**Background**

We build pool equipment for a large manufacturer that sells it under its own name through pool dealers. It renews our contract each year and judges us on returns from the field. It now needs a corded four-wheel robotic pool cleaner for private in-ground pools. The owner puts it in the water, starts it from a control box on the deck, and afterwards lifts it out and empties it.

**Goals**

- Clean the floor and climb the walls, driving at least 10 m a minute.
- Scrub a strip at least 220 mm wide.
- Draw at least 14 m³ of water an hour, and keep back grains of 0.15 mm and larger.
- Hold at least 4 litres of debris.
- The owner empties it from above and renews the worn scrubbing surface at the poolside, both without tools.
- Dealers replace other wearing parts with hand tools.

**Constraints**

- Volume: 30,000 a year.
- Size: within 550 × 460 × 310 mm, without the cable.
- Mass: at most 10.5 kg dry, without the cable. It is lifted by hand out of the water.
- Supply: the existing control box, which gives 30 V DC and at most 150 W.
- Cable: the existing floating cable, 21 m long and 7 mm thick, with cores for supply, return and data. The power cores are 0.75 mm².
- Sealing: IP68 at 4 m depth.
- Environment: chlorinated water at 5 to 35 °C, sand, and full sun on the deck.
- Duty: 800 running hours over five seasons.
- Safety: when closed for use, a 12 mm test finger must not reach whatever moves the water.

**Design reasoning**

**What water, wall and cable ask for**

Under water the cleaner should weigh almost nothing, or it can't climb. I aim at about 4 N, an estimate still to be tested. On the deck it weighs 9.5 kg by estimate, and a canister full of water adds about 45 N to the lift.

The cable sets the power. Its 42 m of 0.75 mm² copper, out and back, has about 0.98 ohm. At 4.9 A it drops 4.8 V, so 25 V arrives. That suits 24 V motors, with about 124 W to share.

At 4 m the water presses with 0.039 MPa. On a motor housing with a plan of 41,000 mm² that is 1.6 kN.

**One line from brush to jet**

The brush turns at the nose, with its axis 48.5 mm ahead of the front axle. The intake lies behind it at x = 12 to 36.5, with a rubber skirt at x = 46. Water rises into a canister under the lid, passes its mesh into the hull, and leaves at the tail through a pump that slopes up by 28°.

An upright pump would put its whole thrust on the tyres. But its 86 mm tube would stand in the filter's room and cross the lid, which has to open for emptying. The sloping pump fits under the filter's rising tail.

At 16 m³/h, 4.4 kg/s leaves through the grille's 40 cm² at 1.1 m/s. The jet's force is about 5 N. Over 4 N of it pushes forward, as much as the weight in water, and about 2 N presses the tyres down. The price is that the jet also pushes when the robot should stop or turn, so the controller then halves the pump's speed.

**Three shafts through the seal, not six**

A motor at each wheel, one for the brush and one for the pump would mean six sealed shafts. I use one traction motor a side and one pump motor, all in one sealed block.

Case and cover are glass-filled PBT. A 3 mm EPDM cord in a 2.3 mm gap is squeezed sideways by 23%, so the seal doesn't depend on screw force, and water pressure pushes the cover home. The drive shafts are 8 mm stainless 316 on two 698 bearings. They step down to 7 mm outside the lip seal, so the lip slides on without touching grooves or pin holes.

**Two motors for four wheels and a brush**

Three gear stages of 15 to 45 teeth and a 17-tooth pinion in the front wheel's 115-tooth ring make 27 × 6.76 = 183 to 1. A motor giving 0.021 N m at 3,650 rpm then gives 0.021 × 183 × 0.67 = 2.6 N m at 20 rpm, which I rate at 2.5. On a 207 mm tyre that is 13 m a minute.

The need is smaller. Weight and jet press with about 6 N. If all of it bore on the brush with friction of 0.7, the drag would be 6 × 0.7 × 0.051 × 6.76 = 1.4 N m at the wheels, or 0.7 N m a side.

A toothed belt takes the drive to the rear. The rear tyre is 180 mm and its ring has 100 teeth. Since 207/115 equals 180/100, both treads run at one speed and don't scrub each other.

The front ring also turns the brush at 135 rpm through a second 17-tooth pinion. Its blades reach 2.7 mm below the tyres and bend on the floor.

Each wheel's 22 mm stub axle runs in acetal half bushings, lubricated by water. At the 5 N m peak a ring tooth sees 5/0.086 = 58 N. On a pinion tooth of module 1.5 with 6.9 mm of full width, that is about 58/(1.5 × 6.9 × 0.3) = 19 MPa. The rated 2.5 N m gives half of that, against the 20 MPa or more that acetal bears in fatigue over the pinion's 6.5 million turns in 800 hours.

**Keeping the pump motor cool**

The pump takes 24 V × 4 A = 96 W and gives 0.25 N m × 293 rad/s = 73 W. The other 23 W must leave a closed plastic box. The motor therefore sits on a die-cast aluminium seal holder whose sleeve stands in the inflow. I estimate 35 °C over the water, so 70 °C in the warmest pool, to be tested. The holder is painted, and its seal sits flush to cover the bored seat.

**What the owner touches**

The lid opens to 80°, where sprung noses on its hinge arms hold it. Its two hooks catch by 3 mm and the button moves them 4 mm. The canister lifts out by its handle, and a second button frees the filter from its front. Four ribs carry the handle's load on under the roof and down the front wall.

Each brush mat is an open EPDM strip buttoned to its roller by ten studs. A closed sleeve would last as well, but the roller would have to come out to change it.

The carrying handle's cover has a tongue at each end behind the upper shell's nose. The tongues take the lift, and two screws only keep the cover seated. With a full canister that is about 140 N, and more while the hull drains; the tongues' strength isn't worked out yet.

**Processes at 30,000 a year**

This volume pays for a mould for every plastic piece.

- **Shells, lid, base plate, wheels:** ASA, for the sun. Shell walls are 3 mm, and slides form the wheel sleeves.
- **Wet pinions, pulleys, bushings:** acetal, which runs in water without grease.
- **Brush rollers, filter frame, flow guide, grille:** polypropylene. The frame is moulded over four flat die-cut mesh panels. Two slides form the slots behind the flow guide's guard ring.
- **Tyres, mats, case gasket, valve flaps:** EPDM, pressed and cured.
- **Gearbox cases:** die-cast zinc. One set-up bores the bearing seat and the axle holes, so the output shaft and the gears' axles keep their distances. The metal also spreads the motors' heat.
- **Shafts:** turned and ground.

Motors, bearings, seals, belts, screws, pins, plug and socket are bought.

**Cable and leads**

A strain relief with two flanges passes the cable's pull to the hull and turns it up through the handle's opening on a 22 mm radius. Two clamps lead it to a screwed plug on the block. Inside, supply, pump and traction leads have different headers. Left and right traction leads can still be swapped, so a wet run has to check the steering.

**Order of assembly and service**

1. Build gearboxes and pump, fit them in the case, close the cover, test for leaks. Then fit propeller, front pulleys and pinions, and the cable's plug.
2. Fit brush, bushings and rear shafts to the lower shell. Lower the block in with the belts hung on its pulleys; its two dowels set the gear mesh.
3. Slide the slack belts on to the rear pulleys and set the idlers.
4. Fit base plate, its three flaps and cable, drop in the canister, then close the upper shell with six screws.
5. Push in the wheels until their bushings lock. Button on the mats.
6. Fit flow guide and grille.

The wheels' locking tabs spring out inside the hull, so the dealer takes off the grille and the upper shell to free a wheel. The grille has one screw and two catches, which are pressed free from inside. The flow guide and then the propeller come out behind it, through the tail.

**The brief, target by target**

- **Speed, 10 m a minute:** met, 13.
- **Wall climbing:** to be tested. It rests on the estimated 4 N and on the jet.
- **Scrubbed strip, 220 mm:** met, 257 mm over both halves, less about 16 mm left bare in the middle.
- **Flow, 14 m³/h:** missed at the intake by estimate, and to be tested; 16 is the estimate for the pump. The pump draws from the whole hull, so perhaps a seventh comes in through joints and not the intake, though these are kept to 0.1 to 0.25 mm. That leaves 16 × 6/7 = 13.7. Soft EPDM lips must close these joints and the openings round wheels and shafts; their sections and seats have to be worked out, and their drag has to be measured.
- **Grains of 0.15 mm:** missed for part of the flow. The mesh is 0.1 mm, but water that enters through the hull's joints isn't filtered. The lid's 6 mm vent and the three 3 mm weep holes in the floor would let in more, so each has a rubber flap outside that opens outward and shuts under the pump's suction; whether the air still gets out has to be tested, and whether the hull still drains fast enough to be lifted, as air then comes in mainly through the tail.
- **Debris, 4 litres:** met, about 4.5.
- **Emptying without tools:** met. One button opens the lid, the canister lifts out by its handle, and another button frees the filter.
- **Scrubbing surface without tools:** to be tested. On each of the two mats the owner has to press ten stud heads, 5 mm across, through 3.7 mm holes by thumb.
- **Dealer service with hand tools:** to be tested, above all the release of the grille's catches and the wheels' tabs. A traction motor is changed with its gearbox, whose bearings need a press, and an opened block needs a new leak test. A way for the dealer to do that by hand must be found before release, or he has to exchange the whole block.
- **Size:** met, 490 × 409 × 275 mm over rollers, hubs and blades.
- **Mass, 10.5 kg:** met by estimate, 9.5 kg. A complete robot still has to be weighed.
- **Supply, 150 W:** to be tested. Normal running takes 147 W at the box, but that leaves out the losses in the motors' switches, which can use up the last 3 W. If they take more, the pump's normal speed must come down, and the flow with it. With one traction motor at its 1 A limit and the other at its usual 0.55 A it would already be exceeded, at about 164 W, so the controller slows the pump as soon as the two together draw more than 1.1 A.
- **IP68 at 4 m:** to be tested, above all the cover's stiffness. Its bending under the 1.6 kN has to be calculated first.
- **Water, sand and sun:** to be tested. Gears and wheel bearings run open in sandy water, and acetal suffers if chlorine is heavily overdosed.
- **800 hours:** to be tested. Motor brushes and lip seals decide it.
- **Test finger:** met when closed, with 8 mm slots. With the canister out a hand can reach the pump's inlet, and no switch prevents it, so the owner must stop the robot first. That alone isn't safe enough, as the gap before the flow guide is 17 mm wide. A fixed ring on eight posts of the guide parts it into two slots of at most 8 mm, as close as the grille's, so a 12 mm finger can't reach the propeller there either. The ring leaves about 37 of the inlet's 45 cm² open, and the flow test must include it.

One more limit: the plate between the brush halves stands 13 mm above the floor and the rigid intake throat 15 mm. They will catch on a taller drain cover. This stays open: the buyer has to tell us how tall the covers in his customers' pools are, and if they are taller, plate and throat must be raised.

**Open points**

The model below doesn't have this change yet, and it holds up the release:

- the hull's lips, for flow and filtering

design.py (build123d, millimetres) builds the pieces and their assembly, and ends with product, the parts list, where each made piece names the folder of its shop programs. Its other words: bodies: what moves as one, the first standing still; joins: how the copies of a body hold; joints: a tree, each at 0 in the pose drawn; after: joints that move first; holds_by: the pair that keeps a setting, or hand, or load; stops: copies that meet at the end of a range; couples: gears, screws, belts and cables; followers: pushed along until they touch; rolls: how it runs on the floor; springs: their two ends; cables: drawn only; order: each copy with the way it comes from, and how far; show: about six seconds of the product at work; comes_out: pulls right out; along: threaded on before the wire is fixed; limbs: a latch, tab or flap that bends as part of its piece; yearly: how many are made in a year; spec: the ratings, loads, sizes and flows of such a product; drives: what moves each axis. Part 1 of 5:

FILE: design.py
"""Four-wheel robotic pool cleaner. x runs from the front axle to the tail, -y is the robot's left."""

import math
from bisect import bisect
from functools import cache
from itertools import accumulate

from build123d import *


SIDES = (-1, 1)
UP, DOWN, FORE, AFT = (0, 0, 1), (0, 0, -1), (-1, 0, 0), (1, 0, 0)
WALL = 3.0
DRAFT = 0.8
LEAN = math.tan(math.radians(DRAFT))
COVE, SMALL_COVE, RIB_COVE = WALL / 2, 1.0, 0.7  # the radii in inside corners: between walls, between thin walls, and at the roots of ribs
SHUT_OFF = 3.5  # degrees from the pull: the lean of edges and steps along which a mould's halves meet
SHUT_LEAN = math.tan(math.radians(SHUT_OFF))
SEAM_GAP, LID_GAP, LINER_GAP = 0.1, 0.25, 0.25  # the pump draws from the whole hull, so its joints are close

# Thread formers for plastics: (diameter, pilot, clearance hole, boss)
BODY_SCREW = (4.2, 3.3, 4.6, 8.6)
SMALL_SCREW = (2.9, 2.3, 3.3, 6.0)

# Wheels. Their own z runs outward from the drum's inner edge.
WHEELBASE = 275
FRONT_TYRE_D, REAR_TYRE_D = 207, 180
FRONT_RIM_D, REAR_RIM_D = 181, 164
FRONT_HUB_D, REAR_HUB_D = 40, 35
FRONT_AXLE, REAR_AXLE = (0, FRONT_TYRE_D / 2), (WHEELBASE, REAR_TYRE_D / 2)
DISH_R, FLUTE, FLUTE_ANGLE = 80, (26, 78, 4.2), 93  # the front wheel's; flute: from, to, half width
POCKET_RIM = [(-54, -58), (-37, -48), (-17, -37), (1, -30), (14, -28), (26, -31), (37, -41), (48, -54), (55, -61)]
POCKET_FLOOR = [(-53, -60), (-35, -52), (-15, -42), (3, -35), (14, -33), (24, -36), (34, -46), (45, -57), (51, -62)]
WHEEL_Y, WHEEL_WIDTH, WHEEL_WALL = 159, 41, 2.6
REAR_DRUM_D, WHEEL_COVE = 160, WHEEL_WALL / 2
SPOKE_AT_HUB, SPOKE_AT_RIM, POCKET_Z = WHEEL_WIDTH + 0.6, WHEEL_WIDTH - 4.2, WHEEL_WIDTH - 7
FRONT_FLANGE, REAR_FLANGE, TYRE_STRETCH = (FRONT_RIM_D / 2 + 2.5, 2), WHEEL_WIDTH - 2.4, 0.01  # tyres and mats are moulded this share under their seats
FRONT_BEAD, REAR_BEAD, BEAD_HEIGHT = (33, 35.5), (0, 2), 1.5  # from, to: the ring that keeps a tyre on its drum
TREAD_COUNT, TREAD_DEPTH = 18, 2.0
JOURNAL_D, JOURNAL_PLAY, JOURNAL_TOP, JOURNAL_END, JOURNAL_DRAFT = 22, 0.3, 27.3, -18, 0.55
JOURNAL_GROOVE = (-13.5, -7.5, 1.2)  # from, to, depth
BUSHING_D, BUSHING_FLANGE_D, SLEEVE_END = 28, 35, 25
BUSHING_KEY, TAB_WIDTH, TAB_BARB = (4.0, 1.4), 7, 1.3  # key width and height

# Wet gears: module 1.5, 20 degrees
RING_MODULE, PINION_TEETH, FRONT_RING_TEETH, REAR_RING_TEETH = 1.5, 17, 115, 100
PINION_Y, PINION_WIDTH = 161, 8
FRONT_MESH = RING_MODULE * (FRONT_RING_TEETH - PINION_TEETH) / 2
REAR_MESH = RING_MODULE * (REAR_RING_TEETH - PINION_TEETH) / 2
PINION_ADDENDUM, TOOTH_LEAD = 0.85, 1  # short teeth leave 0.5 at the ring's root; the chamfer on their ends
RING_ADDENDUM, RING_DRAFT = 0.72 * RING_MODULE, 0.55
BRUSH_ANGLE, DRIVE_ANGLE = 228.7, -20
# Belt and pulleys: HTD 5M, 405 long, 9 wide. It goes on with 5 of slack, which the idler takes up: 404 to 406.7 over its travel.
BELT_PITCH, BELT_SPAN, BELT_WIDTH, BELT_BACK, PULLEY_TEETH = 5, 150, 9, 1.75, 20
PULLEY_D = PULLEY_TEETH * BELT_PITCH / math.pi - 1.14
IDLER, IDLER_TRAVEL = (119, 84.9), 11  # x, z; how far it slides each way
TENSIONER_SCREW_Y, TENSIONER_Z, TENSIONER_FOOT, TENSIONER_PAD = 117.5, 116, 3.4, 14  # pad: half length
PULLEY_Y, PULLEY_WIDTH, PULLEY_FLANGE, PIN_SEAT = 131.2, 12, 1.1, 1.4
REAR_BUSHING_D, REAR_SLEEVE_END = 12, 158.2
SHAFT_D, HUB_SHAFT_D, SHAFT_CONE = 8, 7, (129.2, 131.1)  # a drive shaft steps down outside its seal, whose lip passes clear of grooves and holes
CROSS_PIN_D, CROSS_PIN_LENGTH, CROSS_PIN_HOLE = 2.5, 16, 2.6  # the pins slide in by hand, and the hubs shut them in
CLIP_GROOVE_D, CLIP_THICKNESS = 6, 0.7  # DIN 6799 6
CLIP_GROOVE_WIDTH = CLIP_THICKNESS + 0.05
SHAFT_CHAMFER = 0.5
BELT_Y = PULLEY_Y + PULLEY_WIDTH / 2


def polar(centre, radius, angle):
    return centre[0] + radius * math.cos(math.radians(angle)), centre[1] + radius * math.sin(math.radians(angle))


def bearing_to(a, b):
    return math.degrees(math.atan2(b[1] - a[1], b[0] - a[0]))


BRUSH_AXLE = polar(FRONT_AXLE, FRONT_MESH, BRUSH_ANGLE)
DRIVE_AXLE = polar(FRONT_AXLE, FRONT_MESH, DRIVE_ANGLE)
DRIVE_TO_REAR = math.dist(DRIVE_AXLE, REAR_AXLE)
REAR_PINION_ANGLE = bearing_to(REAR_AXLE, DRIVE_AXLE) + math.degrees(math.acos((DRIVE_TO_REAR**2 + REAR_MESH**2 - BELT_SPAN**2) / (2 * DRIVE_TO_REAR * REAR_MESH)))
REAR_PINION_AXLE = polar(REAR_AXLE, REAR_MESH, REAR_PINION_ANGLE)

# Brush. Its own z runs outward from the middle of the robot.
BRUSH_D, BRUSH_BLADES, MAT_WALL = 102, 21, 2.4  # as it turns, the blades reach 2.7 below the tyres, and bend on the floor
MAT_JOINT, MAT_SEAM, SEAM_DOWN = 1.2, 38, 270
MAT_PIPS = (3, 3.6, 0.4)  # between two blades: count, diameter, height
MAT_STUDS, MAT_STUD_Y, MAT_STUD_D, MAT_STUD_HEAD = 5, 4.2, 3.6, (5, 2.2)  # along each end; head: diameter, height
FLOOD_HOLES = (6, 9, 19)  # count, diameter, radius: they let the air out of a roller
ROLLER_D, ROLLER_FROM, ROLLER_TO, ROLLER_FLANGE_D, MAT_FROM, MAT_TO = 56, 2.4, 131, 66, 5.5, 128.5
BRUSH_JOURNAL_D, BRUSH_BUSHING_D, BRUSH_HEX, BRUSH_HEX_Y, BRUSH_PAD_Y = 14.6, 19.5, 12, 121, 157.6
CENTRE_PLATE_THICKNESS, CENTRE_SCREW_Z = 3.6, (62, 78)

# Body lines, as (x, value) from nose to tail
SHOULDER_X = 20
HALF_WIDTH = [(20, 154), (70, 155), (104, 155.5), (118, 160), (170, 157), (233, 150), (280, 142), (330, 131.5)]
DECK_HALF_WIDTH = [(20, 147), (70, 148), (118, 147), (170, 143), (233, 137), (280, 131), (330, 122)]
DECK_NOSE = [(-125, 180), (-76, 182.5), (-30, 187), (10, 193), (37, 198.3)]
DECK_BACK = [(57, 212), (74, 216), (99, 220), (139, 224), (189, 228.4), (239, 231), (289, 232.5), (365, 233.6)]
SEAM_FRONT = [(-125, 100), (-34, 100), (-24, 128), (24, 128), (34, 100)]
SEAM_BACK = [(103, 100), (140, 121), (190, 151), (233, 170), (280, 179), (365, 180)]
WAIST = [(20, 95), (88, 95), (112, 118), (140, 141), (165, 163), (190, 183), (214, 198), (239, 209), (264, 214), (280, 214.6), (300, 212), (320, 205.4), (345, 195)]
NOSE_LEVELS = [(0, -104, 7), (0.25, -103.3, 6.8), (0.5, -102, 6.2), (0.75, -96.5, 5.2), (1, -84, 4)]  # share of the height, x, fullness
TAIL_X, DECK_TAIL_X, TAIL_CORNER = 343.5, 337, 16
FLOOR_Z, CHEEK_R = 22.5, 97
KEEL = [(110, FLOOR_Z, 900), (322, 36.5, 48), (350, 125, 0)]  # x, z, corner radius
PANEL_STEP = [(20, 0), (105, 0), (116, 4.5), (170, 3.5), (210, 0), (330, 0)]
PANEL_FOOT = [(20, 44), (108, 44), (182, 51), (330, 51)]
DRUM_D, DRUM_ROOT_D, DRUM_Y, DRUM_ROOT_Y = 190, 156, 157.2, 128
# Fender: x, root height, edge y, shoulder height, lip height
FENDER = [(106, 121, 155, 115, 110), (120, 132, 162.5, 125, 120), (140, 147.5, 164, 140, 134), (165, 168, 165, 159, 152), (190, 187, 165, 177, 170),
          (214, 202, 165, 192, 185), (239, 213, 165, 203, 196), (264, 218, 164, 209.5, 202.6), (280, 218.7, 163, 210.5, 204), (300, 216, 161, 208, 202),
          (320, 209, 158, 201, 194), (338, 198, 155, 189, 180), (350, 183, 152, 176, 167), (358, 168, 150, 163, 157)]
SCOOP = [(58, 221, 2), (83, 202, 11), (100, 197, 15), (119, 199, 15), (139, 206, 12), (164, 216.5, 8), (200, 234, 2)]  # x, foot height, depth
MOUTH_HALF_WIDTH, MOUTH_KNEE, MOUTH_TOP, MOUTH_CORNER = 134, 96, 147, 35  # above the knee its sides lean in by the shut-off angle
MOUTH_BACK = [(4.4, 5, 0), (3.5, 100, 34), (-28, 132, 14), (-28.6, 160, 0)]  # x, z, corner radius
GRIP_HOLE = (-75, -37, 86, 9)  # front, back, half width, bow
GRIP_SCREW, GRIP_COVER_HALF_WIDTH = (-84.5, 52), 74
GRIP_TONGUE, GRIP_TIE = (84, 177, 2.4), ((-97, 93), (-62, 84))  # tongue: end y, top, thickness; the rib beside it in the upper shell
GRIP_CEILING = [(-50, 185.8), (-125, 170.3)]  # x, z: inside the handle's cover
GRIP_DISH = ((-36, 181), 50, 290)  # the hollow behind the opening: a point on it, its slope and its radius
PAD = (-78, -6, 95, 183, 203)  # front, back, half width, front height, back height
WELL_PLAN = [(-11, 0, 0), (-11, 45, 250), (-4, 125, 10), (50, 125, 600), (312, 104, 10), (312, 0, 0)]  # x, y, corner radius
WELL_OPENING = [(-1, 0, 0), (-1, 120.6, 7), (50, 120.6, 600), (298, 100.6, 6), (298, 0, 0)]
WELL_GUIDE = (32, 5)  # y, height: the two ribs that the latch drops between
WELL_TOP = [(-20, 211), (30, 214), (100, 228), (190, 236), (320, 238.4)]
SHELL_SCREWS = [(27, 136, 96), (250, 120, 132), (323, 106, 150)]  # x, y, height of the joint
PILLAR_D, PILLAR_BORE, PILLAR_DRAFT, PILLAR_NECK = 13.6, 9.2, 0.55, 13
# The floats lie high in the tail: flooded, the robot weighs about 4 N, near the middle of its wheelbase.
FLOAT_SIZE, FLOAT_TAIL = (120, 39, 50), 12.5  # tail: behind the last pillar
OUTLET = (45.2, 111.5, 214)  # half width at the seam, bottom, top
GRILLE_SCREW_Z, GRILLE_SEAT_X, GRILLE_SEAT_THICKNESS = 221, 346, 3.6
GROMMET, GROMMET_X, CABLE_D, CABLE_BEND = (45, 143, 14), -35.1, 7, 22  # y, z, diameter
GROMMET_BAY, GROMMET_GROOVE, GROMMET_FLANGE = (-36, 13.5, 129), 4.6, (19, 3)  # bay: front, half width, floor; flange: diameter, thickness
CABLE_CLIPS, CLIP_BORE, CLIP_REACH, CLIP_SHEET = [(-16, 84, 139), (216, 96, 85)], 6.4, 8.4, 0.8  # x, y, seat height

# Lid: x, crown height, ridge half width, ridge foot height, edge y, height of the edge's crease
LID = [(-70, 193, 40, 192, 113, 187), (-58, 205, 40, 204, 126, 190), (-40, 217.5, 40, 216.5, 138, 195), (-25, 224.5, 41, 223.5, 143, 198.5),
       (-12, 230.5, 44, 228.5, 145.5, 201.5), (2, 243, 53, 233.5, 147, 206), (14, 251.5, 60, 237, 147.5, 210), (30, 259, 66, 241, 148, 216), (56, 265.7, 71, 246, 148.5, 222.5),
       (83, 269, 74, 250.5, 148.5, 227), (110, 270.8, 75, 253, 148, 229.7), (147, 272, 76, 255, 146, 232.4), (189, 271.8, 74, 256.5, 142, 235),
       (242, 269, 68, 257.4, 137, 236.6), (290, 264, 60, 257.8, 130.5, 238.5), (315, 260.3, 56, 257.6, 126, 241), (342, 256.8, 52, 255.8, 121, 243)]
LID_NOTCH = (-17, 99, 8)  # back, half width, bow
LID_EMBLEM = (299, 12, 24)  # x, half length, half width
LID_RANGE = 80
LID_VENT, LID_VENT_SEAT = (147, 6), 273  # x, diameter: the air leaves by the crown; seat: the height that its flap lies at
LID_DAM = [(62, 152), (62, 128.4), (203, 121), (203, 146)]  # the rib behind each finger hollow, which keeps the suction in
LID_STOP = (56, 68, 95)  # from, to, y: the fins that keep the canister down
HINGE, HINGE_Y, HINGE_PIN_D, KNUCKLE_D, KNUCKLE_WIDTH = (334, 238.6), 81, 4, 8.6, 12
HINGE_SEAT_Z, HINGE_SCREW, HINGE_TAIL_R, HINGE_WEB, HINGE_LUG_D = 242, (282, 10.5), 30, 4.2, 5
HINGE_TAIL, HINGE_LUG_REACH, HINGE_SLOT_HALF_WIDTH = (20, 34), 8.4, 4.6  # the tail's inner and outer radius
DETENT_LEAF, DETENT_Y = (13.5, 18.3), (2.3, 3.9)  # the leaf beside each tail that holds the lid open: its radii and its faces
DETENT_FLANK, DETENT_CATCH, KERB_LEAD, KERB_TOP = 35, 0.9, 12, 236.9  # its nose, and the kerb that the nose snaps over
LATCH_Z, LATCH_TRAVEL, HOOK_Y, HOOK_WIDTH, HOOK_CATCH = 231, 4, 23, 3.4, 3
LATCH_SCREW, LATCH_SPRING, LATCH_WIRE = (22, 14), (13, 34, 6), 0.6  # x, y; from, to, diameter
BUTTON = [(-15, 229, 3), (15, 229, 3), (21, 242, 3), (-21, 242, 3)]  # y, z, corner radius
LEDGE_X = WELL_OPENING[0][0]
TONGUE, TONGUE_BARB = (-7.5, 5), (-3.4, 0.6)  # tip x, half width; the barbs' x and height
SPRING_Z = LATCH_Z + WALL + LATCH_SPRING[2] / 2 + 0.1

# Underside
BASE_PLATE = [(82, 0, 0), (82, 143, 14), (215, 138, 300), (303, 119, 16), (303, 0, 0)]  # x, y, corner radius
BASE_WALL = 2.6
BASE_FINS, BASE_STRAKES = (-27, -9, 9, 27), (-62, 62)
WEEP_HOLES, WEEP_X, WEEP_D = (-18, 0, 18), 275, 3  # y of each; hung by its handle, the robot drains through the outlet
VALVE_FLAP, VALVE_REACH, VALVE_STUD_D = (-4, 15.5, 6), 9.5, 2.6  # flap: front, back, half width, from its stud; reach: from the stud to the hole that it covers
BASE_WINDOW = [(108, 0, 0), (108, 126, 8), (200, 124, 12), (236, 84, 12), (236, 40, 8), (292, 40, 8), (292, 0, 0)]
FLOOR_RIBS, FLOOR_RIB_TOP = (55, 69), 38
BEARER_Y, BEARER_TOP = 58, 62  # the ribs that carry the block's tail to the hull's walls
BASE_SCREWS, CUP_D, CUP_DEPTH = [(93, 133.6), (283, 107)], 14, 4.5
THROAT_X, THROAT_HALF_WIDTH, THROAT_FOOT, COLLAR_TOP, COLLAR_WALL = (12, 36.5), 108, 15, 38, 2.2
INTAKE_PANEL = (7.5, 52.5, 118)  # front, back, half width: the groove round the intake
SKIRT_X, SKIRT_HALF_WIDTH, SKIRT_FOOT, SKIRT_THICKNESS = 46, 106, 8, 3
SKIRT_SECTION = [(-1.0, SKIRT_FOOT), (1.0, SKIRT_FOOT), (SKIRT_THICKNESS / 2, FLOOR_Z - 2), (3.5, FLOOR_Z - 1.6), (3.5, FLOOR_Z), (1.1, FLOOR_Z), (1.1, FLOOR_Z + WALL), (1.9, FLOOR_Z + WALL),
                 (0.6, FLOOR_Z + WALL + 3), (-0.6, FLOOR_Z + WALL + 3), (-1.9, FLOOR_Z + WALL), (-1.1, FLOOR_Z + WALL), (-1.1, FLOOR_Z), (-3.5, FLOOR_Z), (-3.5, FLOOR_Z - 1.6), (-SKIRT_THICKNESS / 2, FLOOR_Z - 2)]

# Tail
GRILLE_FRONT = [(343.7, 108), (343.7, 196), (339.2, 228)]
GRILLE_FACE = [(348.4, 227.5), (357.5, 199), (361, 165), (355, 108.5)]
GRILLE_HALF_WIDTH, GRILLE_WALL = 86, 2.5
GRILLE_MIDDLE_Z, GRILLE_SLOT, GRILLE_BAR, GRILLE_COLUMNS = 171, (8, 19), 3, (44, 42, 37, 22)  # slot: width, height; each column's half height
TAIL_ROLLER, TAIL_ROLLER_Y, TAIL_ROLLER_D, TAIL_ROLLER_WIDTH, TAIL_PIN_D = (374, 183), 70, 24, 14, 4
GRILLE_LUG_Z, GRILLE_BARB, GUIDE_EAR = 122, 1.3, (346, 56, 140, 188)  # ear: back, reach, bottom, top

# Pump: the motor's face, and the slope of its axis
PUMP, PUMP_SLOPE = (258, 119), 28
PUMP_MOTOR_D, PUMP_MOTOR_LENGTH, PUMP_SCREW_Y, PUMP_WALL_AT, SEAL_HOLDER_D = 63, 95, 24, 3.2, 22
PUMP_WALL_OUT = PUMP_WALL_AT + 1.2 * WALL
PUMP_PILOT_D, PUMP_SHAFT_END, PUMP_FLAT, HOLDER_CORE_D, HOLDER_RING = 20, 40, 3, 13, (28, 2)  # ring: bore, cord
HOLDER_END, HOLDER_SEAT_D, HOLDER_DRAFT, PROPELLER_THREAD = 16, 15.94, 1.5, 9  # thread: depth of the M3 in the pump's shaft
PROPELLER_D, PROPELLER_PITCH, PROPELLER_BLADES, BLADE_SWEEP, PROPELLER_AT, PROPELLER_HUB_D = 78, 38, 3, 92, 22, 14
BLADE_ROOT_Z, BLADE_THICKNESS = PROPELLER_AT + 7, 2.4
GUIDE_BORE, GUIDE_WALL, GUIDE_FROM, GUIDE_VANES_AT, GUIDE_PLAY = 81, 2.4, 24, 48, 0.45
GUARD_RING, GUARD_POST, GUARD_POST_AT = 2.4, 3, (-29.5, 0, 29.5)  # the ring that keeps fingers out of the guide's inlet: its width, its posts' width and places

# Motor block
BLOCK_PLAN = [(43, 0, 0), (43, 124.5, 7), (171, 124.5, 7), (171, 42, 10), (284, 42, 14), (284, 0, 0)]  # x, y, corner radius
BLOCK_FOOT, BLOCK_ROOF, GASKET_CORD, GASKET_GAP = 43, 106, 3, 2.3
GLAND_INSET, SPIGOT_INSET, GLAND_DEPTH = 0.9, 0.9 + GASKET_GAP, 7  # from the case's outline
GLAND_LEAD, GASKET_STEP, SPIGOT_HEIGHT = (2.6, 18), 3.2, 10  # the lead-in's depth and angle; the step that the gasket lies on
COVER_LIP = (0.1, 2, 5)  # play, thickness, height: it backs the case's rim against the gasket's push
GASKET_Z = BLOCK_FOOT + GASKET_STEP + GASKET_CORD / 2
BLOCK_SCREWS = [(34.4, 117.4), (262, 50.6)]
BLOCK_DOWEL, DOWEL_D, DOWEL_LENGTH = (FLOOR_RIBS[1], 88), 5, 6  # under each drive shaft: they set the gears' mesh
COVER_SCREWS = [(105, 133.1), (179.6, 104), (215, 50.6)]
PLUG, PLUG_X, PLUG_D, PLUG_SCREW_SPAN = (77, 89), 185, 14.2, 32  # y, z
PLUG_NOSE_D, PLUG_RING_X = 11, 176
SOCKET_X, SOCKET_THICKNESS, SOCKET_TAIL, SOCKET_PINS = 169.5, 2, (8.6, 3.6, 4), (-3, 0, 3)  # tail: width, height, length
BOARD, BOARD_SIZE, BOARD_Z, BOARD_HOLES = (85, 0), (64, 136), 56, (27, 63)
# Headers on the board: place, ways and JST series. Supply and pump take VH (10 A), the traction motors XH (3 A), so no lead fits a header with other pins.
HEADERS = {"supply": (24, 48, 3, "VH"), "pump": (24, 20, 2, "VH"), "right": (24, -14, 2, "XH"), "left": (24, -40, 2, "XH")}
HEADER_PITCH, HEADER_HEIGHT = {"VH": 3.96, "XH": 2.5}, 9
BOARD_THICKNESS, DESICCANT = 1.6, (240, 0)
# Gearbox: three stages of 15 to 45 teeth. Its own x runs from the output to the motor, z outward.
BOX_MODULE, BOX_PINION, BOX_WHEEL, BOX_SHIFT = 0.8, 15, 45, 0.3
BOX_STEP = BOX_MODULE * (BOX_PINION + BOX_WHEEL) / 2
BOX_Y, BOX_R, BOX_WALL, BOX_DEPTH, BOX_NOSE_D, BOX_NOSE_END = 88, 21.8, 2.2, 28, 24, 42
NOSE_HOLE_D = BOX_NOSE_D + 0.3  # in the block's wall
BOX_SCREWS = [(BOX_STEP / 2, 18.7), (62, 18.7)]
BOX_EARS, BOX_EAR_REACH, BOX_EAR_Y = {-1: (18.5, 38.5), 1: (28.5, 48.5)}, 6.5, 22.1
BOX_LEVELS = (6, 12.5, 19)  # where the three wheels begin
BOX_PIN_D, BOX_PIN_LENGTH = 3, 28
BOX_PIN_FOOT, BOX_SLOT_PLAY = 1, 0.25
BOX_DRAFT, BOX_PILOT_D = 1.1, 2.6
ANVIL_HOLE_D = 15  # behind the inner bearing: the press's anvil reaches its inner ring, and then the shaft's end
CASE_SEAT_D, COVER_SEAT_D, SEAT_STOCK = 18.99, 18.98, 0.6  # the bearings' seats are bored from this stock on the diameter
BOX_WHEEL_WIDTH, BOX_PINION_WIDTH = 5, 8
BOX_AXLES = [(2 * BOX_STEP, BOX_LEVELS[0]), (BOX_STEP, BOX_LEVELS[1])]  # x of each double gear, and where it begins
BEARING_D, BEARING_WIDTH, SEAL_D, SEAL_WIDTH = 19, 6, 16, 6  # 698; lip seal 8 x 16 x 6
HOLDER_SEAL_AT = HOLDER_END - SEAL_WIDTH  # the pump's seal sits flush, so its rubber keeps the water off the bare, bored seat
MOTOR_D, MOTOR_LENGTH, MOTOR_SHAFT_D, MOTOR_BOSS_D, MOTOR_SCREW_SPAN = 35.8, 57, 3.175, 13, 25  # size 555
MOTOR_TAG, MOTOR_TAG_SPAN, PLUG_TAIL = 4, 24, 17
MOTOR_FLAT, MOTOR_PINION_Z = 1.1, 5  # the flat's distance from the axis
WASHER_THICKNESS, PIVOT_LENGTH, NOSE_RING_Y = 1, 20, 126
OUTPUT_PIN_Y, INNER_CLIP_Y = BOX_Y + BOX_LEVELS[2] + PIN_SEAT, BOX_Y + BOX_WALL
# Shafts: (from, to, clip grooves, cross holes), as distances from the robot's middle
DRIVE_SHAFT = (INNER_CLIP_Y - BEARING_WIDTH + 0.3, PINION_Y + PINION_WIDTH + 2.5, (INNER_CLIP_Y, PULLEY_Y + PULLEY_WIDTH, PINION_Y + PINION_WIDTH), (OUTPUT_PIN_Y, PULLEY_Y + PIN_SEAT, PINION_Y + PIN_SEAT))
REAR_SHAFT = (PULLEY_Y - 2.5, DRIVE_SHAFT[1], (PULLEY_Y - CLIP_GROOVE_WIDTH, PINION_Y + PINION_WIDTH), (PULLEY_Y + PULLEY_WIDTH - PIN_SEAT, PINION_Y + PIN_SEAT))

# Canister
CANISTER_WALL, CANISTER_JOINT_X, CANISTER_HALF_WIDTH, CANISTER_FLOOR, CANISTER_TOP = 2.4, 62, 115, 112, 219
CANISTER_SIDE = [(2, 113, 5), (0.5, 184, 30), (24, 215, 16)]  # x, z, corner radius
CANISTER_LUG, CANISTER_GATE_Z = (42, 165, 16), 165  # x, z, half height
NOSE, NOSE_FLOOR, NOSE_TOP = (4, 47.8, 14), 213.4, 222.6  # front, back, half width: the bezel round the release button
RELEASE, RELEASE_D, RELEASE_LEAF, RELEASE_SLOT = 30.5, 22, (5, 219.7, 1.5), (8.6, 15)  # x; leaf: half width, underside, thickness; the slot that its legs snap into
FILTER_TAB, FILTER_EYE, FILTER_HOOK_Y = (42.2, 6.5, 2.2), (44.4, 47.4, 3.2), 80  # tab: tip, half width, thickness; eye: from, to, half width
HANDLE_RIBS = ((55, 108), (66, 88))  # y, end x
SCOOP_RIB_EDGE, SCOOP_RIB_TIP = [(3, 130), (22, 195, 25), (61, 217)], 1  # x, z, corner radius; least thickness
FLAP_THICKNESS, FLAP_X = 1, (5.5, 10.5, 42)  # front, hinge, back
FLAP_SQUEEZE, FLAP_FINGERS = 0.2, 13
FILTER_WALL = 2.6
FILTER_KNEE, FILTER_TAIL = (142, 114), (290, 196, 215)  # x, z; x, bottom, top
FILTER_TAIL_HALF_WIDTH, FILTER_RIB_Y, MESH_THICKNESS, MESH_LAP = 86, 30, 0.5, 4


# ---------------------------------------------------------------- shapes that many pieces share

def read(table, x, column=1):
    """A column of a table at x, on a smooth curve that never overshoots its rows."""
    xs, vs = [r[0] for r in table], [r[column] for r in table]
    if not xs[0] < x < xs[-1]:
        return vs[0] if x <= xs[0] else vs[-1]
    rates = [(q - p) / (b - a) for a, b, p, q in zip(xs, xs[1:], vs, vs[1:])]
    slopes = [rates[0], *(2 * p * q / (p + q) if p * q > 0 else 0 for p, q in zip(rates, rates[1:])), rates[-1]]
    k = bisect(xs, x) - 1
    h = xs[k + 1] - xs[k]
    t = (x - xs[k]) / h
    return (1 + 2 * t) * (1 - t) ** 2 * vs[k] + t * (1 - t) ** 2 * h * slopes[k] + t * t * (3 - 2 * t) * vs[k + 1] + t * t * (t - 1) * h * slopes[k + 1]


def spread(a, b, count):
    return [a + (b - a) * k / (count - 1) for k in range(count)]


def curve(points):
    return Edge.make_spline([Vector(*p) for p in points], parameters=list(range(len(points))))


def lines(*points):
    return [Edge.make_line(a, b) for a, b in zip(points, points[1:])]


def across(y):
    """The upright plane at y: its x is x, its y is the height."""
    return Plane.XZ.offset(-y)


def mirrored(half):
    """A whole plan outline from its right half, which starts and ends on the middle line."""
    return [*half[1:-1], *((x, -y, r) for x, y, r in half[-2:0:-1])]


def moved_in(points, by):
    """A closed polygon with every side moved inward. Corner radii follow."""
    flat = [Vector(p[0], p[1]) for p in points]
    hand = math.copysign(1, sum(a.X * b.Y - a.Y * b.X for a, b in zip(flat, flat[1:] + flat[:1])))
    out = []
    for k, p in enumerate(flat):
        a, b = (p - flat[k - 1]).normalized(), (flat[(k + 1) % len(flat)] - p).normalized()
        q = p + Vector(-a.Y - b.Y, a.X + b.X) * (hand * by / (1 + a.dot(b)))
        radius = points[k][2] if len(points[k]) > 2 else 0
        out.append((q.X, q.Y, radius and max(radius - by * hand * math.copysign(1, a.cross(b).Z), 0.4)))
    return out


def outline(points, inset=0.0, plane=Plane.XY):
    """A closed wire through (u, v) or (u, v, corner radius)."""
    points = moved_in(points, inset)
    flat, edges, ends = [Vector(p[0], p[1]) for p in points], [], []
    for k, p in enumerate(flat):
        a, b, radius = (flat[k - 1] - p).normalized(), (flat[(k + 1) % len(flat)] - p).normalized(), points[k][2]
        half = math.acos(max(-1, a.dot(b))) / 2
        ends.append((p + a * (radius / math.tan(half)), p + b * (radius / math.tan(half))))
        edges.append([Edge.make_three_point_arc(ends[k][0], p + (a + b).normalized() * (radius / math.sin(half) - radius), ends[k][1])] if radius else [])
    return plane * Wire([e for k in range(len(flat)) for e in (*edges[k], Edge.make_line(ends[k][1], ends[(k + 1) % len(flat)][0]))])


def prism(points, start, end, inset=0.0, draft=0.0, plane=Plane.XY):
    """An outline drawn out from start to end along the plane's normal, narrowing by the draft in degrees."""
    first = outline(points, inset, plane.offset(start))
    if not draft:
        return Solid.extrude(Face(first), plane.z_dir * (end - start))
    return Solid.make_loft([first, outline(points, inset + abs(end - start) * math.tan(math.radians(draft)), plane.offset(end))], ruled=True)


def side_prism(points, half_width=200, inset=0.0):
    return prism(points, -half_width, half_width, inset, plane=Plane.XZ)


def oblong(u0, u1, v0, v1, radius=0):
    return [(u0, v0, radius), (u1, v0, radius), (u1, v1, radius), (u0, v1, radius)]


def block(x0, x1, y0, y1, z0, z1):
    return Solid.make_box(abs(x1 - x0), abs(y1 - y0), abs(z1 - z0), Plane((min(x0, x1), min(y0, y1), min(z0, z1))))


def turned(points, plane=Plane.XY, angle=360):
    """A profile of (radius, height) or (radius, height, corner radius), revolved about the plane's normal."""
    return plane * Solid.revolve(Face(outline(points, plane=Plane.XZ)), angle, Axis.Z)


def peg(d, start, end, at=(0, 0), draft=DRAFT, plane=Plane.XY):
    """A round boss or core pin, d across at its start, narrowing toward its end."""
    tip = d / 2 - abs(end - start) * math.tan(math.radians(draft))
    return plane * turned([(0, start), (d / 2, start), (tip, end), (0, end)]).translate((*at, 0))


def rod(d, start, end, at=(0, 0), plane=Plane.XY):
    return plane * Solid.make_cylinder(d / 2, abs(end - start), Plane((*at, min(start, end))))


def axle(centre, side, y=0.0, turn=0.0):
    """The plane of something that turns about y on that side: z points outward, x is turned from the tail toward the top."""
    return Plane((centre[0], side * y, centre[1]), x_dir=(math.cos(math.radians(turn)), 0, math.sin(math.radians(turn))), z_dir=(0, side, 0))


def both(*shapes):
    return [s for shape in shapes for s in (shape, shape.mirror(Plane.XZ))]


def around(count, *shapes, start=0.0):
    return [shape.rotate(Axis.Z, start + 360 * k / count) for k in range(count) for shape in shapes]


def common(first, *others):
    for other in others:
        first = Compound(first.intersect(other).solids())
    return first


def ring(outer_d, inner_d, start, end, at=(0, 0), plane=Plane.XY):
    return plane * turned(oblong(inner_d / 2, outer_d / 2, start, end)).translate((*at, 0))


def gear(module, teeth, start, end, shift=0.0, addendum=1.0):
    """A spur gear with involute teeth at 20 degrees, the first on +x, thinned by 0.09 modules for backlash."""
    pitch_r, pressure = module * teeth / 2, math.radians(20)
    base_r, tip_r, root_r = pitch_r * math.cos(pressure), pitch_r + module * (addendum + shift), pitch_r - module * (1.25 - shift)
    involute = lambda a: math.tan(a) - a
    half = lambda r: module * (math.pi / 2 + 2 * shift * math.tan(pressure) - 0.09) / (2 * pitch_r) + involute(pressure) - involute(math.acos(min(base_r / r, 1)))
    start_r, edges = max(root_r, base_r), []
    for k in range(teeth):
        at = lambda r, way, k=k: Vector(*polar((0, 0), r, 360 * k / teeth + way * math.degrees(half(r))), start)
        flank = (start_r, 0.55 * start_r + 0.45 * tip_r, tip_r)
        edges += lines(at(root_r, -1), at(start_r, -1)) if start_r > root_r else []
        edges += [Edge.make_three_point_arc(*(at(r, -1) for r in flank)), *lines(at(tip_r, -1), at(tip_r, 1)), Edge.make_three_point_arc(*(at(r, 1) for r in flank[::-1]))]
        edges += lines(at(start_r, 1), at(root_r, 1)) if start_r > root_r else []
        edges += lines(at(root_r, 1), at(root_r, -1, k + 1))
    return Solid.extrude(Face(Wire(edges)), (0, 0, end - start))


def ring_pinion(start, end):
    """A pinion for a wheel's ring gear. Its teeth are chamfered at the end that the wheel is pushed over."""
    tip = RING_MODULE * (PINION_TEETH / 2 + PINION_ADDENDUM)
    blank = turned([(0, start), (tip + 0.2, start), (tip + 0.2, end - TOOTH_LEAD - 0.1), (tip - 2 * TOOTH_LEAD, end), (0, end)])
    return common(gear(RING_MODULE, PINION_TEETH, start, end, addendum=PINION_ADDENDUM), blank)


def pilot(screw, start, end, at=(0, 0), plane=Plane.XY):
    """The cored hole that a thread former bites into, from its mouth to its floor."""
    return peg(screw[1], start, end, at, 0.55, plane)


def seat(d, floor, mouth, at=(0, 0), lead=0.4):
    """A blind bore with a lead-in at its mouth."""
    way = math.copysign(1, mouth - floor)
    return turned([(0, floor), (d / 2, floor), (d / 2, mouth - way * lead), (d / 2 + lead + 0.1, mouth + way * 0.1), (0, mouth + way * 0.1)]).translate((*at, 0))


def tab_link(at, toward, start, end, width=2.0):
    """The rib that ties a free-standing boss to a wall."""
    way = (Vector(*toward) - Vector(*at)).normalized()
    side = Vector(-way.Y, way.X) * (width / 2)
    a, b = Vector(*at) + way * 3, Vector(*toward)
    return prism([tuple(p)[:2] for p in (a - side, b - side, b + side, a + side)], start, end, draft=0.55)


def creases(body, hollow):
    """A body's sharp hollow edges, or else its proud ones, each with its two faces."""
    sides, found = {}, {}
    for face in body.faces():
        for edge in face.edges():
            sides.setdefault(edge, []).append(face)
    for edge, faces in sides.items():
        if len(faces) == 2 and edge.length > 0.01:
            a, b = (face.normal_at(edge @ 0.5) for face in faces)
            if a.get_angle(b) > 30 and (a.cross(b).dot(edge % 0.5) < 0) == hollow:
                found[edge] = faces
    return found


def rounded(body, where, radius=COVE, hollow=False):
    """The body with a fillet on each proud (or hollow) crease whose middle lies there."""
    return body.solid().fillet(radius, [edge for edge in creases(body, hollow) if where(edge @ 0.5)])


def rooted(post, patch):
    """A post on a patch of the wall that it stands on, with a fillet round its root."""
    return rounded(post.fuse(patch), lambda p: patch.distance_to(p) < 0.01, SMALL_COVE, hollow=True)


def cove_section(at, a, b, radius, sunk):
    """Across a corner whose walls face the ways a and b: an arc that dips into both, closed behind them."""
    mitre = (a + b) / (1 + a.dot(b))
    centre = at + mitre * (radius - 0.1) - mitre.normalized() * (sunk * (mitre.length - 1) * radius)
    arc = [centre - way.normalized() * radius for way in (a, mitre, b)]
    return Wire([Edge.make_three_point_arc(*arc), *lines(arc[2], at - mitre * 0.9, arc[0])])


def coves(body, where, radius=COVE, hollow=False):
    """Fillets for the creases of lofted walls, as solids: each is lofted along a smooth run of a crease, and runs out at its ends."""
    found, runs = {edge: faces for edge, faces in creases(body, hollow).items() if where(edge @ 0.5)}, []
    turn = lambda p, q: max(p[1].get_angle(q[1]), p[2].get_angle(q[2]))
    for wire in Wire.combine(found, 0.01):
        runs.append([])
        for edge in wire.order_edges():
            faces, count = next(faces for own, faces in found.items() if (own @ 0.5 - edge @ 0.5).length < 0.01), math.ceil(edge.length / 2.5)
            for t in ((k + 0.5) / count for k in range(count)):
                a, b = (face.normal_at(edge @ t) * (1 if hollow else -1) for face in faces)
                station = (edge @ t, a, b) if a.cross(b).dot(edge % t) > 0 else (edge @ t, b, a)
                if runs[-1] and (turn(runs[-1][-1], station) > 16 or not where(station[0])):
                    runs.append([])
                runs[-1] += [station] * where(station[0])
    beads = []
    for run in (run for run in runs if len(run) > 5):
        kept = run[:4]
        for station in run[4:-4]:
            kept += [station] * ((station[0] - kept[-1][0]).length > 7 or turn(kept[-1], station) > 5)
        kept += run[max(len(run) - 4, 4):]
        beads.append(Solid.make_loft([cove_section(*station, radius, {0: 1.1, 1: 0.25}.get(min(k, len(kept) - 1 - k), 0)) for k, station in enumerate(kept)]))
    return beads


# ---------------------------------------------------------------- the skin

def deck_z(x):
    (x0, z0), (x1, z1) = DECK_NOSE[-1], DECK_BACK[0]
    return read(DECK_NOSE, x) if x <= x0 else read(DECK_BACK, x) if x >= x1 else z0 + (z1 - z0) * (x - x0) / (x1 - x0)


def seam_z(x):
    return read(SEAM_BACK, x)


def under(edges, half_width=260):
    """All that lies under a line drawn along the robot."""
    a, b = edges[0].start_point(), edges[-1].end_point()
    face = Face(Wire([*edges, *lines(b, Vector(b.X, -20), Vector(a.X, -20), a)]))
    return Solid.extrude(across(-half_width) * face, (0, 2 * half_width, 0))


def smooth_line(table, lift=0.0, shift=0.0):
    return Edge.make_spline([Vector(x + shift, z + lift) for x, z in table])


def line_z(table, x):
    """The height of a smooth line at x."""
    line = smooth_line(table)
    return min((line.position_at(t) for t in spread(0, 1, 800)), key=lambda p: abs(p.X - x)).Y


@cache
def under_deck(depth=0.0):
    nose, back = smooth_line(DECK_NOSE, -depth, depth / 3), smooth_line(DECK_BACK, -depth, depth / 3)
    return under([nose, Edge.make_line(nose.end_point(), back.start_point()), back])


@cache
def under_seam(lift=0.0):
    back = smooth_line(SEAM_BACK, lift)
    front = [Vector(x + math.copysign(lift, x), z + lift) for x, z in SEAM_FRONT]
    return under([*lines(*front, back.start_point()), back])


def girdle(nose_x, fullness, tail_x, corner, half_width, height):
    """One closed line round the body: bowed nose, two sides, square tail. half_width and height are functions of x."""
    wide, turns = half_width(SHOULDER_X), spread(0, math.pi / 2, 1500)
    fine = [(SHOULDER_X - (SHOULDER_X - nose_x) * max(math.cos(t), 0) ** (2 / fullness), wide * math.sin(t) ** (2 / 2.6)) for t in turns[:-1]] + [(SHOULDER_X, wide)]
    run = [0, *accumulate(math.dist(a, b) for a, b in zip(fine, fine[1:]))]
    nose = [fine[0]]
    for s in spread(0, run[-1], 15)[1:-1]:
        k = bisect(run, s) - 1
        nose.append(tuple(a + (b - a) * (s - run[k]) / (run[k + 1] - run[k]) for a, b in zip(fine[k], fine[k + 1])))
    nose.append(fine[-1])
    side = [(x, half_width(x)) for x in spread(SHOULDER_X, tail_x - corner, 36)]
    at = lambda points, way: [Vector(x, way * y, height(x)) for x, y in points]
    bend = [side[-1], (tail_x - 1, side[-1][1] - 0.2 * corner), (tail_x, side[-1][1] - 1.2 * corner)]
    return Wire([curve(at(nose[:0:-1], -1) + at(nose, 1)), curve(at(side, 1)), Edge.make_bezier(*at(bend, 1)), Edge.make_line(at(bend, 1)[-1], at(bend, -1)[-1]),
                 Edge.make_bezier(*at(bend[::-1], -1)), curve(at(side[::-1], -1))])


def skinned(*bands):
    """A solid from runs of girdles; each run is one smooth loft, and the first and last girdle lie level."""
    faces = [face for band in bands for face in Shell.make_loft(band, ruled=len(band) == 2).faces()]
    solid = Solid(Shell([Face(bands[0][0]), *faces, Face(bands[-1][-1])]))
    return solid.fix()


@cache
def upper_hull(w=0.0):
    """The upper body, w inside its skin. It is widest at the waist, which the fenders hide."""
    waist, top = lambda x: read(WAIST, x), lambda x: deck_z(x) + 6
    hang = lambda x: max(waist(x) - seam_z(x), 0)
    wide = lambda x: read(HALF_WIDTH, x) - w * (1 + 0.006 * hang(x))
    narrow = lambda x: read(DECK_HALF_WIDTH, x) - 1.06 * w
    (_, nose_x, fullness), foot_z, lean = NOSE_LEVELS[0], 88, LEAN * (2 * w / WALL - 1)
    foot = girdle(nose_x + w, fullness, TAIL_X - w + lean * 110, TAIL_CORNER - w, lambda x: wide(x) + lean * (waist(x) - foot_z), lambda x: foot_z)
    level = lambda f, x0, n, height: girdle(x0 + w * (1 + 0.3 * f**3), n, TAIL_X + (DECK_TAIL_X - TAIL_X) * f - w, TAIL_CORNER - w,
                                            lambda x: wide(x) + (narrow(x) - wide(x)) * (0.6 * f + 0.4 * f * f), height)
    levels = [level(f, x0, n, lambda x, f=f: waist(x) + (top(x) - waist(x)) * f) for f, x0, n in NOSE_LEVELS]
    return skinned([foot, levels[0]], levels, [levels[-1], level(*NOSE_LEVELS[-1], lambda x: 280)])


def lower_half_width(x, z):
    return read(HALF_WIDTH, x) - LEAN * (max(read(WAIST, x), SEAM_FRONT[0][1]) - z)


@cache
def lower_hull(w=0.0):
    """The lower body, w inside its skin, with the raised panel between the wheels."""
    (_, nose_x, fullness), foot = NOSE_LEVELS[0], lambda x: read(PANEL_FOOT, x)
    level = lambda height, step, z: girdle(nose_x + w + LEAN * (100 - z), fullness, TAIL_X - w - LEAN * (195 - z), TAIL_CORNER - w,
                                           lambda x: lower_half_width(x, height(x)) - w - step * read(PANEL_STEP, x), height)
    levels = [level(lambda x: 10, 1, 10), level(lambda x: foot(x) - 2 + w / 3, 1, 47), level(lambda x: foot(x) + 6 + w / 3, 0, 56), level(lambda x: 195, 0, 195)]
    return skinned(*zip(levels, levels[1:]))


@cache
def over_keel(w=0.0):
    """All that lies w or more above the underside."""
    toe = FRONT_AXLE[0] - CHEEK_R * math.tan(math.radians(45 - math.degrees(math.asin((FRONT_AXLE[1] - FLOOR_Z) / CHEEK_R)) / 2))
    front = [(-CHEEK_R - 14, 200), (-CHEEK_R - 3, 72, 60), (toe - 39, FLOOR_Z, 34)]
    return side_prism([*front, *KEEL, (KEEL[-1][0], 200)], inset=w)

def drum(w, way):
    """The cone that closes the back of a front wheel; its end face leans toward the upper (1) or lower (-1) half of the mould."""
    centre, slope = (FRONT_AXLE[0], SEAM_FRONT[0][1]), (DRUM_D - DRUM_ROOT_D) / 2 / (DRUM_Y - DRUM_ROOT_Y)
    cone = peg(DRUM_ROOT_D - 2 * w * math.hypot(1, slope), DRUM_ROOT_Y, DRUM_Y + 4, draft=-math.degrees(math.atan(slope)), plane=axle(centre, 1))
    cone = cone.split(Plane((0, DRUM_Y - w, centre[1]), z_dir=(0, 1, way * LEAN)), Keep.BOTTOM)
    return rounded(cone, lambda p: p.Y > DRUM_ROOT_Y + 1) if w == WALL else cone


def scoop(w):
    """The finger hollow under the lid's edge."""
    sections = []
    for x in spread(SCOOP[0][0], SCOOP[-1][0], 12):
        z, depth, y, top = read(SCOOP, x), read(SCOOP, x, 2), read(DECK_HALF_WIDTH, x), deck_z(x) + 6
        foot_y = y + (read(HALF_WIDTH, x) - y) * 1.3 * (top - z) / (top - read(WAIST, x))
        shape = [(foot_y + 9, z - 8), (foot_y - 0.55 * depth, z + 0.3 * depth), (y - depth - 1, z + 1.1 * depth + 4), (y - depth - 3, max(top, z) + 16)]
        p = [Vector(x, v - w * dy, h - w * dz) for (v, h), (dy, dz) in zip(shape, ((0.7, 0.8), (0.8, 0.7), (1, 0.3), (1, 0)))]
        sections.append(Wire([Edge.make_bezier(*p), *lines(p[3], Vector(x, 175, p[3].Z), Vector(x, 175, p[0].Z), p[0])]))
    return Solid.make_loft(sections)


def fender_section(x):
    """Roof and lip over a rear wheel at x, as (y, z) from the root round the lip and back."""
    root_z, edge, shoulder_z, lip_z = (read(FENDER, x, k) for k in (1, 2, 3, 4))
    wall_y = read(HALF_WIDTH, x)
    thick = 2.7 * math.hypot(1, (read(FENDER, x + 1, 3) - read(FENDER, x - 1, 3)) / 2)
    root_y, out = min(wall_y - 7, edge - 9), max(edge - wall_y, 0)
    lip, hollow = min(2.6, 1.3 + 0.1 * out), min(max(out - 3, 0) / 5, 1)
    roof_z = lip_z + 0.3 + max(shoulder_z + 1 - thick - lip_z - 0.3, 0) * hollow
    rise = 0.3 + max(root_z + 1 - thick - roof_z, 0) * hollow
    return [(root_y, root_z + 1), (edge - 3, shoulder_z + 1), (edge - 0.07, shoulder_z - 2), (edge, lip_z), (edge - lip, lip_z), (edge - lip - 0.3, roof_z), (root_y, roof_z + rise)]


def fender_root(p, face):
    """Whether a point lies where the top (0) or the underside (5) of the fender's roof meets the wall."""
    (y0, z0), (y1, z1) = sorted(fender_section(p.X)[face:face + 2])
    return p.X > FENDER[2][0] - 10 and y0 < p.Y < y1 - 1.8 and abs(p.Z - z0 - (z1 - z0) * (p.Y - y0) / (y1 - y0)) < 1


@cache
def fender():
    """It grows out of the waist and runs on past the tail's corner."""
    sections = []
    for x in spread(FENDER[0][0], FENDER[-1][0], 29):
        p = [Vector(x, y, z) for y, z in fender_section(x)]
        a, b = (p[5] + (q - p[5]) * min(SMALL_COVE / (q - p[5]).length, 0.5) for q in (p[4], p[6]))
        sections.append(Wire([*lines(p[0], p[1]), Edge.make_bezier(p[1], Vector(x, p[2].Y - 0.1, p[1].Z - 0.7), p[2]), *lines(*p[2:5], a), Edge.make_bezier(a, p[5], b), *lines(b, p[6], p[0])]))
    return Solid.make_loft(sections)


@cache
def mouth(w=0.0):
    """The recess that the brush turns in, grown by w."""
    (x0, z0, _), (x1, z1, _), y = MOUTH_BACK[0], MOUTH_BACK[-1], MOUTH_HALF_WIDTH
    knee = y + 0.4 - MOUTH_KNEE * LEAN
    half = [(y + 0.4, 0, 0), (knee, MOUTH_KNEE, 100), (knee - (MOUTH_TOP - MOUTH_KNEE) * SHUT_LEAN, MOUTH_TOP, MOUTH_CORNER)]
    recess = common(prism([*half, *((-u, z, r) for u, z, r in half[::-1])], -140, 20, -w, plane=Plane.YZ), side_prism([(-130, z0), *MOUTH_BACK, (-130, z1)], inset=-w))
    return rounded(recess, lambda p: p.X > x1 - 1 and p.Z > z0 + 1, COVE + w)


def bowed(front, back, half_width, bow, radius):
    return [(front, -half_width / 3, 250), (front, half_width / 3, 250), (front + bow, half_width, radius), (back + bow / 3, half_width, radius),
            (back, half_width / 3, 250), (back, -half_width / 3, 250), (back + bow / 3, -half_width, radius), (front + bow, -half_width, radius)]


def grip_hole(w=0.0, foot=MOUTH_TOP - 6):
    """The opening behind the carrying handle, grown by w."""
    front, back, half_width, bow = GRIP_HOLE
    return prism(bowed(front + 1, back - 1, half_width - 1, bow, 12), foot, 215, -w - (foot - MOUTH_TOP) * 0.052, -3)


def pad(w=0.0):
    """The wedge round the handle's opening, which the lid's horns lie beside."""
    front, back, half_width, low, high = PAD
    wedge = side_prism([(front - 10, 170), (back + 12, 170), (back + 12, high + 12 * (high - low) / (back - front) - w), (front - 10, low - 10 * (high - low) / (back - front) - w)])
    body = common(wedge, prism(oblong(front - 4, back + 8, -half_width - 1, half_width + 1, 5 * (w < WALL)), 172, 215, w, 3))
    return rounded(body, lambda p: front + 9 < p.X < back - 9 and p.Z > low) if w == WALL else body


def grip_dish(w=0.0):
    """The hollow that blends the pad into the handle's opening, grown by w."""
    (x, z), slope, radius = GRIP_DISH
    (u, v), way = polar((x, z), radius, slope + 90), polar((0, 0), 1, slope)
    barrel = rod(2 * (radius + w), -40, 50, plane=Plane((u, 0, v), x_dir=(0, 1, 0), z_dir=(way[0], 0, way[1])))
    return common(barrel, block(x - 9, x + 23, 2 - GRIP_HOLE[2], GRIP_HOLE[2] - 2, z - 20, z + 35))


def grommet_bay(w=0.0):
    """It stands out of the mouth's back, under the handle's opening, and is open at the top."""
    front, half, floor = GROMMET_BAY
    return prism(oblong(front, -10, GROMMET[0] - half, GROMMET[0] + half, 4), MOUTH_TOP + 9, floor + w, w - 0.1, DRAFT)


def well(w=0.0):
    """The rim that stands round the canister, under the lid."""
    top = under([smooth_line(WELL_TOP, -w)])
    rim = common(prism(mirrored(WELL_PLAN), 175, 250, w - 1.2, 1.5), top)
    return rounded(rim, lambda p: p.Z > WELL_TOP[0][1] - 2 * WALL) if w == WALL else rim


@cache
def upper_body(w=0.0):
    """The upper shell as a solid, w inside its skin."""
    with BuildPart() as body:
        add(upper_hull(w))
        add(both(common(drum(w, 1), block(-120, 120, 100, 170, 90, 220))))
        add(under_deck(w), mode=Mode.INTERSECT)
        add(both(scoop(w)), mode=Mode.SUBTRACT)
        add([pad(w), well(w)])
        add(grip_dish(w), mode=Mode.SUBTRACT)
    return body.part


def base_zone(grow, height):
    """The base plate's room in the floor."""
    return prism(mirrored(BASE_PLATE), 10, 110, -grow - 0.8, 3).cut(over_keel(height))


@cache
def lower_body(w=0.0):
    """The lower shell as a solid, w inside its skin."""
    floor = over_keel(w).cut(mouth(w).cut(grommet_bay(w)), base_zone(w + 0.4, w + BASE_WALL))
    with BuildPart() as body:
        add(lower_hull(w))
        add(both(drum(w, -1)))
        add(rounded(floor, lambda p: p.Z < FRONT_AXLE[1] - 30 and abs(p.Y) < DRUM_Y) if w == WALL else floor, mode=Mode.INTERSECT)
    return body.part


def lower_room():
    """The lower shell's inside, rounded all along its floor, before and behind the drum's foot."""
    room = lower_body(WALL)
    front = coves(room, lambda p: p.Y > 0 and p.X < 45 and p.Z < 40)
    back = coves(room, lambda p: p.Y > 0 and p.X > 52.5 and p.Z < REAR_AXLE[1])
    return room.cut(*both(*front, *back))


def lid_section(x, w):
    """The lid across x: a crowned ridge, a flank that falls to a crease, and a short skirt."""
    top, ridge, foot, edge, crease = (read(LID, x, k) for k in range(1, 6))
    crown = 0.3 * (top - foot) + 0.3
    half = [(ridge - 30, top - 0.45 * crown + 0.1), (ridge - 12, top - crown), (ridge, foot), (ridge + 0.45 * (edge - ridge), foot - 1),
            (edge - 15, foot - 0.22 * (foot - crease)), (edge - 2, crease), (edge + 2.5, crease - 20), (edge + 2.6, 150)]
    points = moved_in([*half, *((-y, z) for y, z in half[::-1])], w)
    steep = lambda column: math.hypot(1, (read(LID, min(x, 338) + 2, column) - read(LID, max(x, -66) - 2, column)) / 4) - 1
    p = [Vector(x, y - w * steep(4) * (k > 3), z - w * steep(1 if k < 2 else 3) * (k < 6)) for k, (y, z, _) in enumerate(points[:7])]
    q = [Vector(v.X, -v.Y, v.Z) for v in p]
    peak = Vector(x, 0, p[0].Z + (p[0].Z - p[1].Z) * p[0].Y / (p[1].Y - p[0].Y))
    a, b = (p[2] + (v - p[2]).normalized() * 0.6 for v in (p[1], p[3]))  # the ridge's foot is rounded between them
    right = [(p[0], p[1], a), (a, p[2], b), (b, *p[3:6])]
    left = [[Vector(v.X, -v.Y, v.Z) for v in poles[::-1]] for poles in right[::-1]]
    return Wire([Edge.make_bezier(q[0], peak, p[0]), *(Edge.make_bezier(*poles) for poles in right), *lines(p[5], p[6], q[6], q[5]), *(Edge.make_bezier(*poles) for poles in left)])


@cache
def lid_body(w=0.0):
    """The lid as a solid, w inside its skin, running on below its edge."""
    back, half_width, bow = LID_NOTCH
    notch = mirrored([(-100, 0, 0), (-100, half_width, 0), (back - bow, half_width, 16), (back - 1, 40, 300), (back - 1, 0, 0)])
    with BuildPart() as body:
        add(Solid.make_loft([lid_section(x, w) for x in spread(LID[0][0], LID[-1][0], 42)]))
        add(prism(notch, 150, 260, 1.2 - w, -2), mode=Mode.SUBTRACT)
        add(side_prism([(-90, 150), (LID[0][0] + 0.2 + 1.3 * w, 150), (LID[0][0] + 2.4 + 1.3 * w, 280), (-90, 280)]), mode=Mode.SUBTRACT)
        add(prism([(300, -180), (360, -180), (360, 180), (300, 180), (322, 127, 30), (DECK_TAIL_X + 3, 116, 16), (DECK_TAIL_X + 3, -116, 16), (322, -127, 30)], 222, 275, -w, -12), mode=Mode.SUBTRACT)
    return body.part


# ---------------------------------------------------------------- shells, base plate and floats

def keel_z(x):
    (x0, z0, _), (x1, z1, _) = KEEL[:2]
    return z0 + max(x - x0, 0) * (z1 - z0) / (x1 - x0)


def mouth_back_x(z):
    (x0, z0, _), (x1, z1, _) = MOUTH_BACK[:2]
    return x0 + (x1 - x0) * (z - z0) / (z1 - z0)


def grip_cover_zone(gap=0.0):
    """The middle of the carrying handle, which is a piece of its own."""
    return prism(oblong(-125, GRIP_HOLE[0] + 18, -GRIP_COVER_HALF_WIDTH, GRIP_COVER_HALF_WIDTH), 140, 215, -gap, 3)


def hinge_slot(y):
    """The slot that a hinge arm's tail and its detent swing in."""
    return prism(oblong(WELL_OPENING[-1][0] - 3, HINGE[0] - 9.5, y - HINGE_SLOT_HALF_WIDTH, y + HINGE_SLOT_HALF_WIDTH), 228, 245, draft=-0.55)


def kerb_lead(y, grow=0.0):
    """The slot's flared underside, which eases the detent's nose in as the lid rises."""
    half = HINGE_SLOT_HALF_WIDTH + 1.3
    return prism(oblong(WELL_PLAN[-1][0] + 1, HINGE[0] - 9.7, y - half, y + half), 229, 235.2, -grow, KERB_LEAD)


def hinge_kerb(y):
    half = HINGE_SLOT_HALF_WIDTH + 2.4
    return prism(oblong(WELL_PLAN[-1][0] - 1, HINGE[0] - 11.5, y - half, y + half), 231.5, KERB_TOP, draft=DRAFT)


def hinge_lug(y):
    r = KNUCKLE_D / 2
    side = [(HINGE[0] - r - 2.5, 231.5), (HINGE[0] + r - 0.4, 231.5), (HINGE[0] + r - 0.5, HINGE[1] + r, 3.4), (HINGE[0] - r, HINGE[1] + r, 3.4)]
    return common(side_prism(side), prism(oblong(300, 360, y - 1.6, y + 1.6), 231, 250, draft=DRAFT))


def hanging_pillar(at, joint_z):
    """A screw pillar of the upper shell: (its outside, what is cored from the deck)."""
    neck = joint_z + PILLAR_NECK
    outside = peg(PILLAR_D, neck, 240, at, -PILLAR_DRAFT).fuse(peg(BODY_SCREW[3], neck + 1, joint_z, at, PILLAR_DRAFT))
    patch = common(rod(PILLAR_D + 6, neck, 240, at), under_deck(WALL / 2)).cut(under_deck(WALL - 0.05))
    return rooted(common(outside, under_deck(WALL - 0.5)), patch), [peg(PILLAR_BORE, neck + 2.4, 240, at, -PILLAR_DRAFT), pilot(BODY_SCREW, joint_z, neck + 3, at)]


def hanging_pillars():
    return [hanging_pillar((x, y), z) for x, y, z in SHELL_SCREWS]


def outlet_half_width(z):
    return OUTLET[0] - abs(z - SEAM_BACK[-1][1]) * math.tan(math.radians(3))


def outlet_window(grow=0.0):
    half_width, low, high = OUTLET
    half = [(0, low, 0), (outlet_half_width(low), low, 6), (half_width, SEAM_BACK[-1][1], 0), (outlet_half_width(high), high, 6), (0, high, 0)]
    return prism([(y, z, r) for z, y, r in mirrored([(z, y, r) for y, z, r in half])], TAIL_X - 14, TAIL_X + 30, -grow, plane=Plane.YZ)


def grommet_notch(grow=0.0):
    """The strain relief drops into it, and the upper shell closes it."""
    (y, z, d), top = GROMMET, MOUTH_TOP + 9
    foot, wide = (d / 2 + 0.05 + (height - z) * SHUT_LEAN for height in (z - d / 2, top))
    return prism([(y - foot, z - d / 2, d / 2 - 0.2), (y + foot, z - d / 2, d / 2 - 0.2), (y + wide, top), (y - wide, top)], GROMMET_X - 4, GROMMET_X + 3, -grow, plane=Plane.YZ)


def slot_tongue():
    """It hangs from the upper shell and closes the slot that a drive shaft is lowered into."""
    x, z = DRIVE_AXLE
    foot, top = z + SHAFT_D / 2 + 1.4, SEAM_FRONT[0][1] + 2
    return common(side_prism([(x - 5.75, foot), (x + 5.75, foot), (x + 6.7, top), (x - 6.7, top)]), prism(oblong(x - 10, x + 10, DRUM_Y - WALL + 0.3, DRUM_Y - 0.3), top, foot - 1, draft=DRAFT))
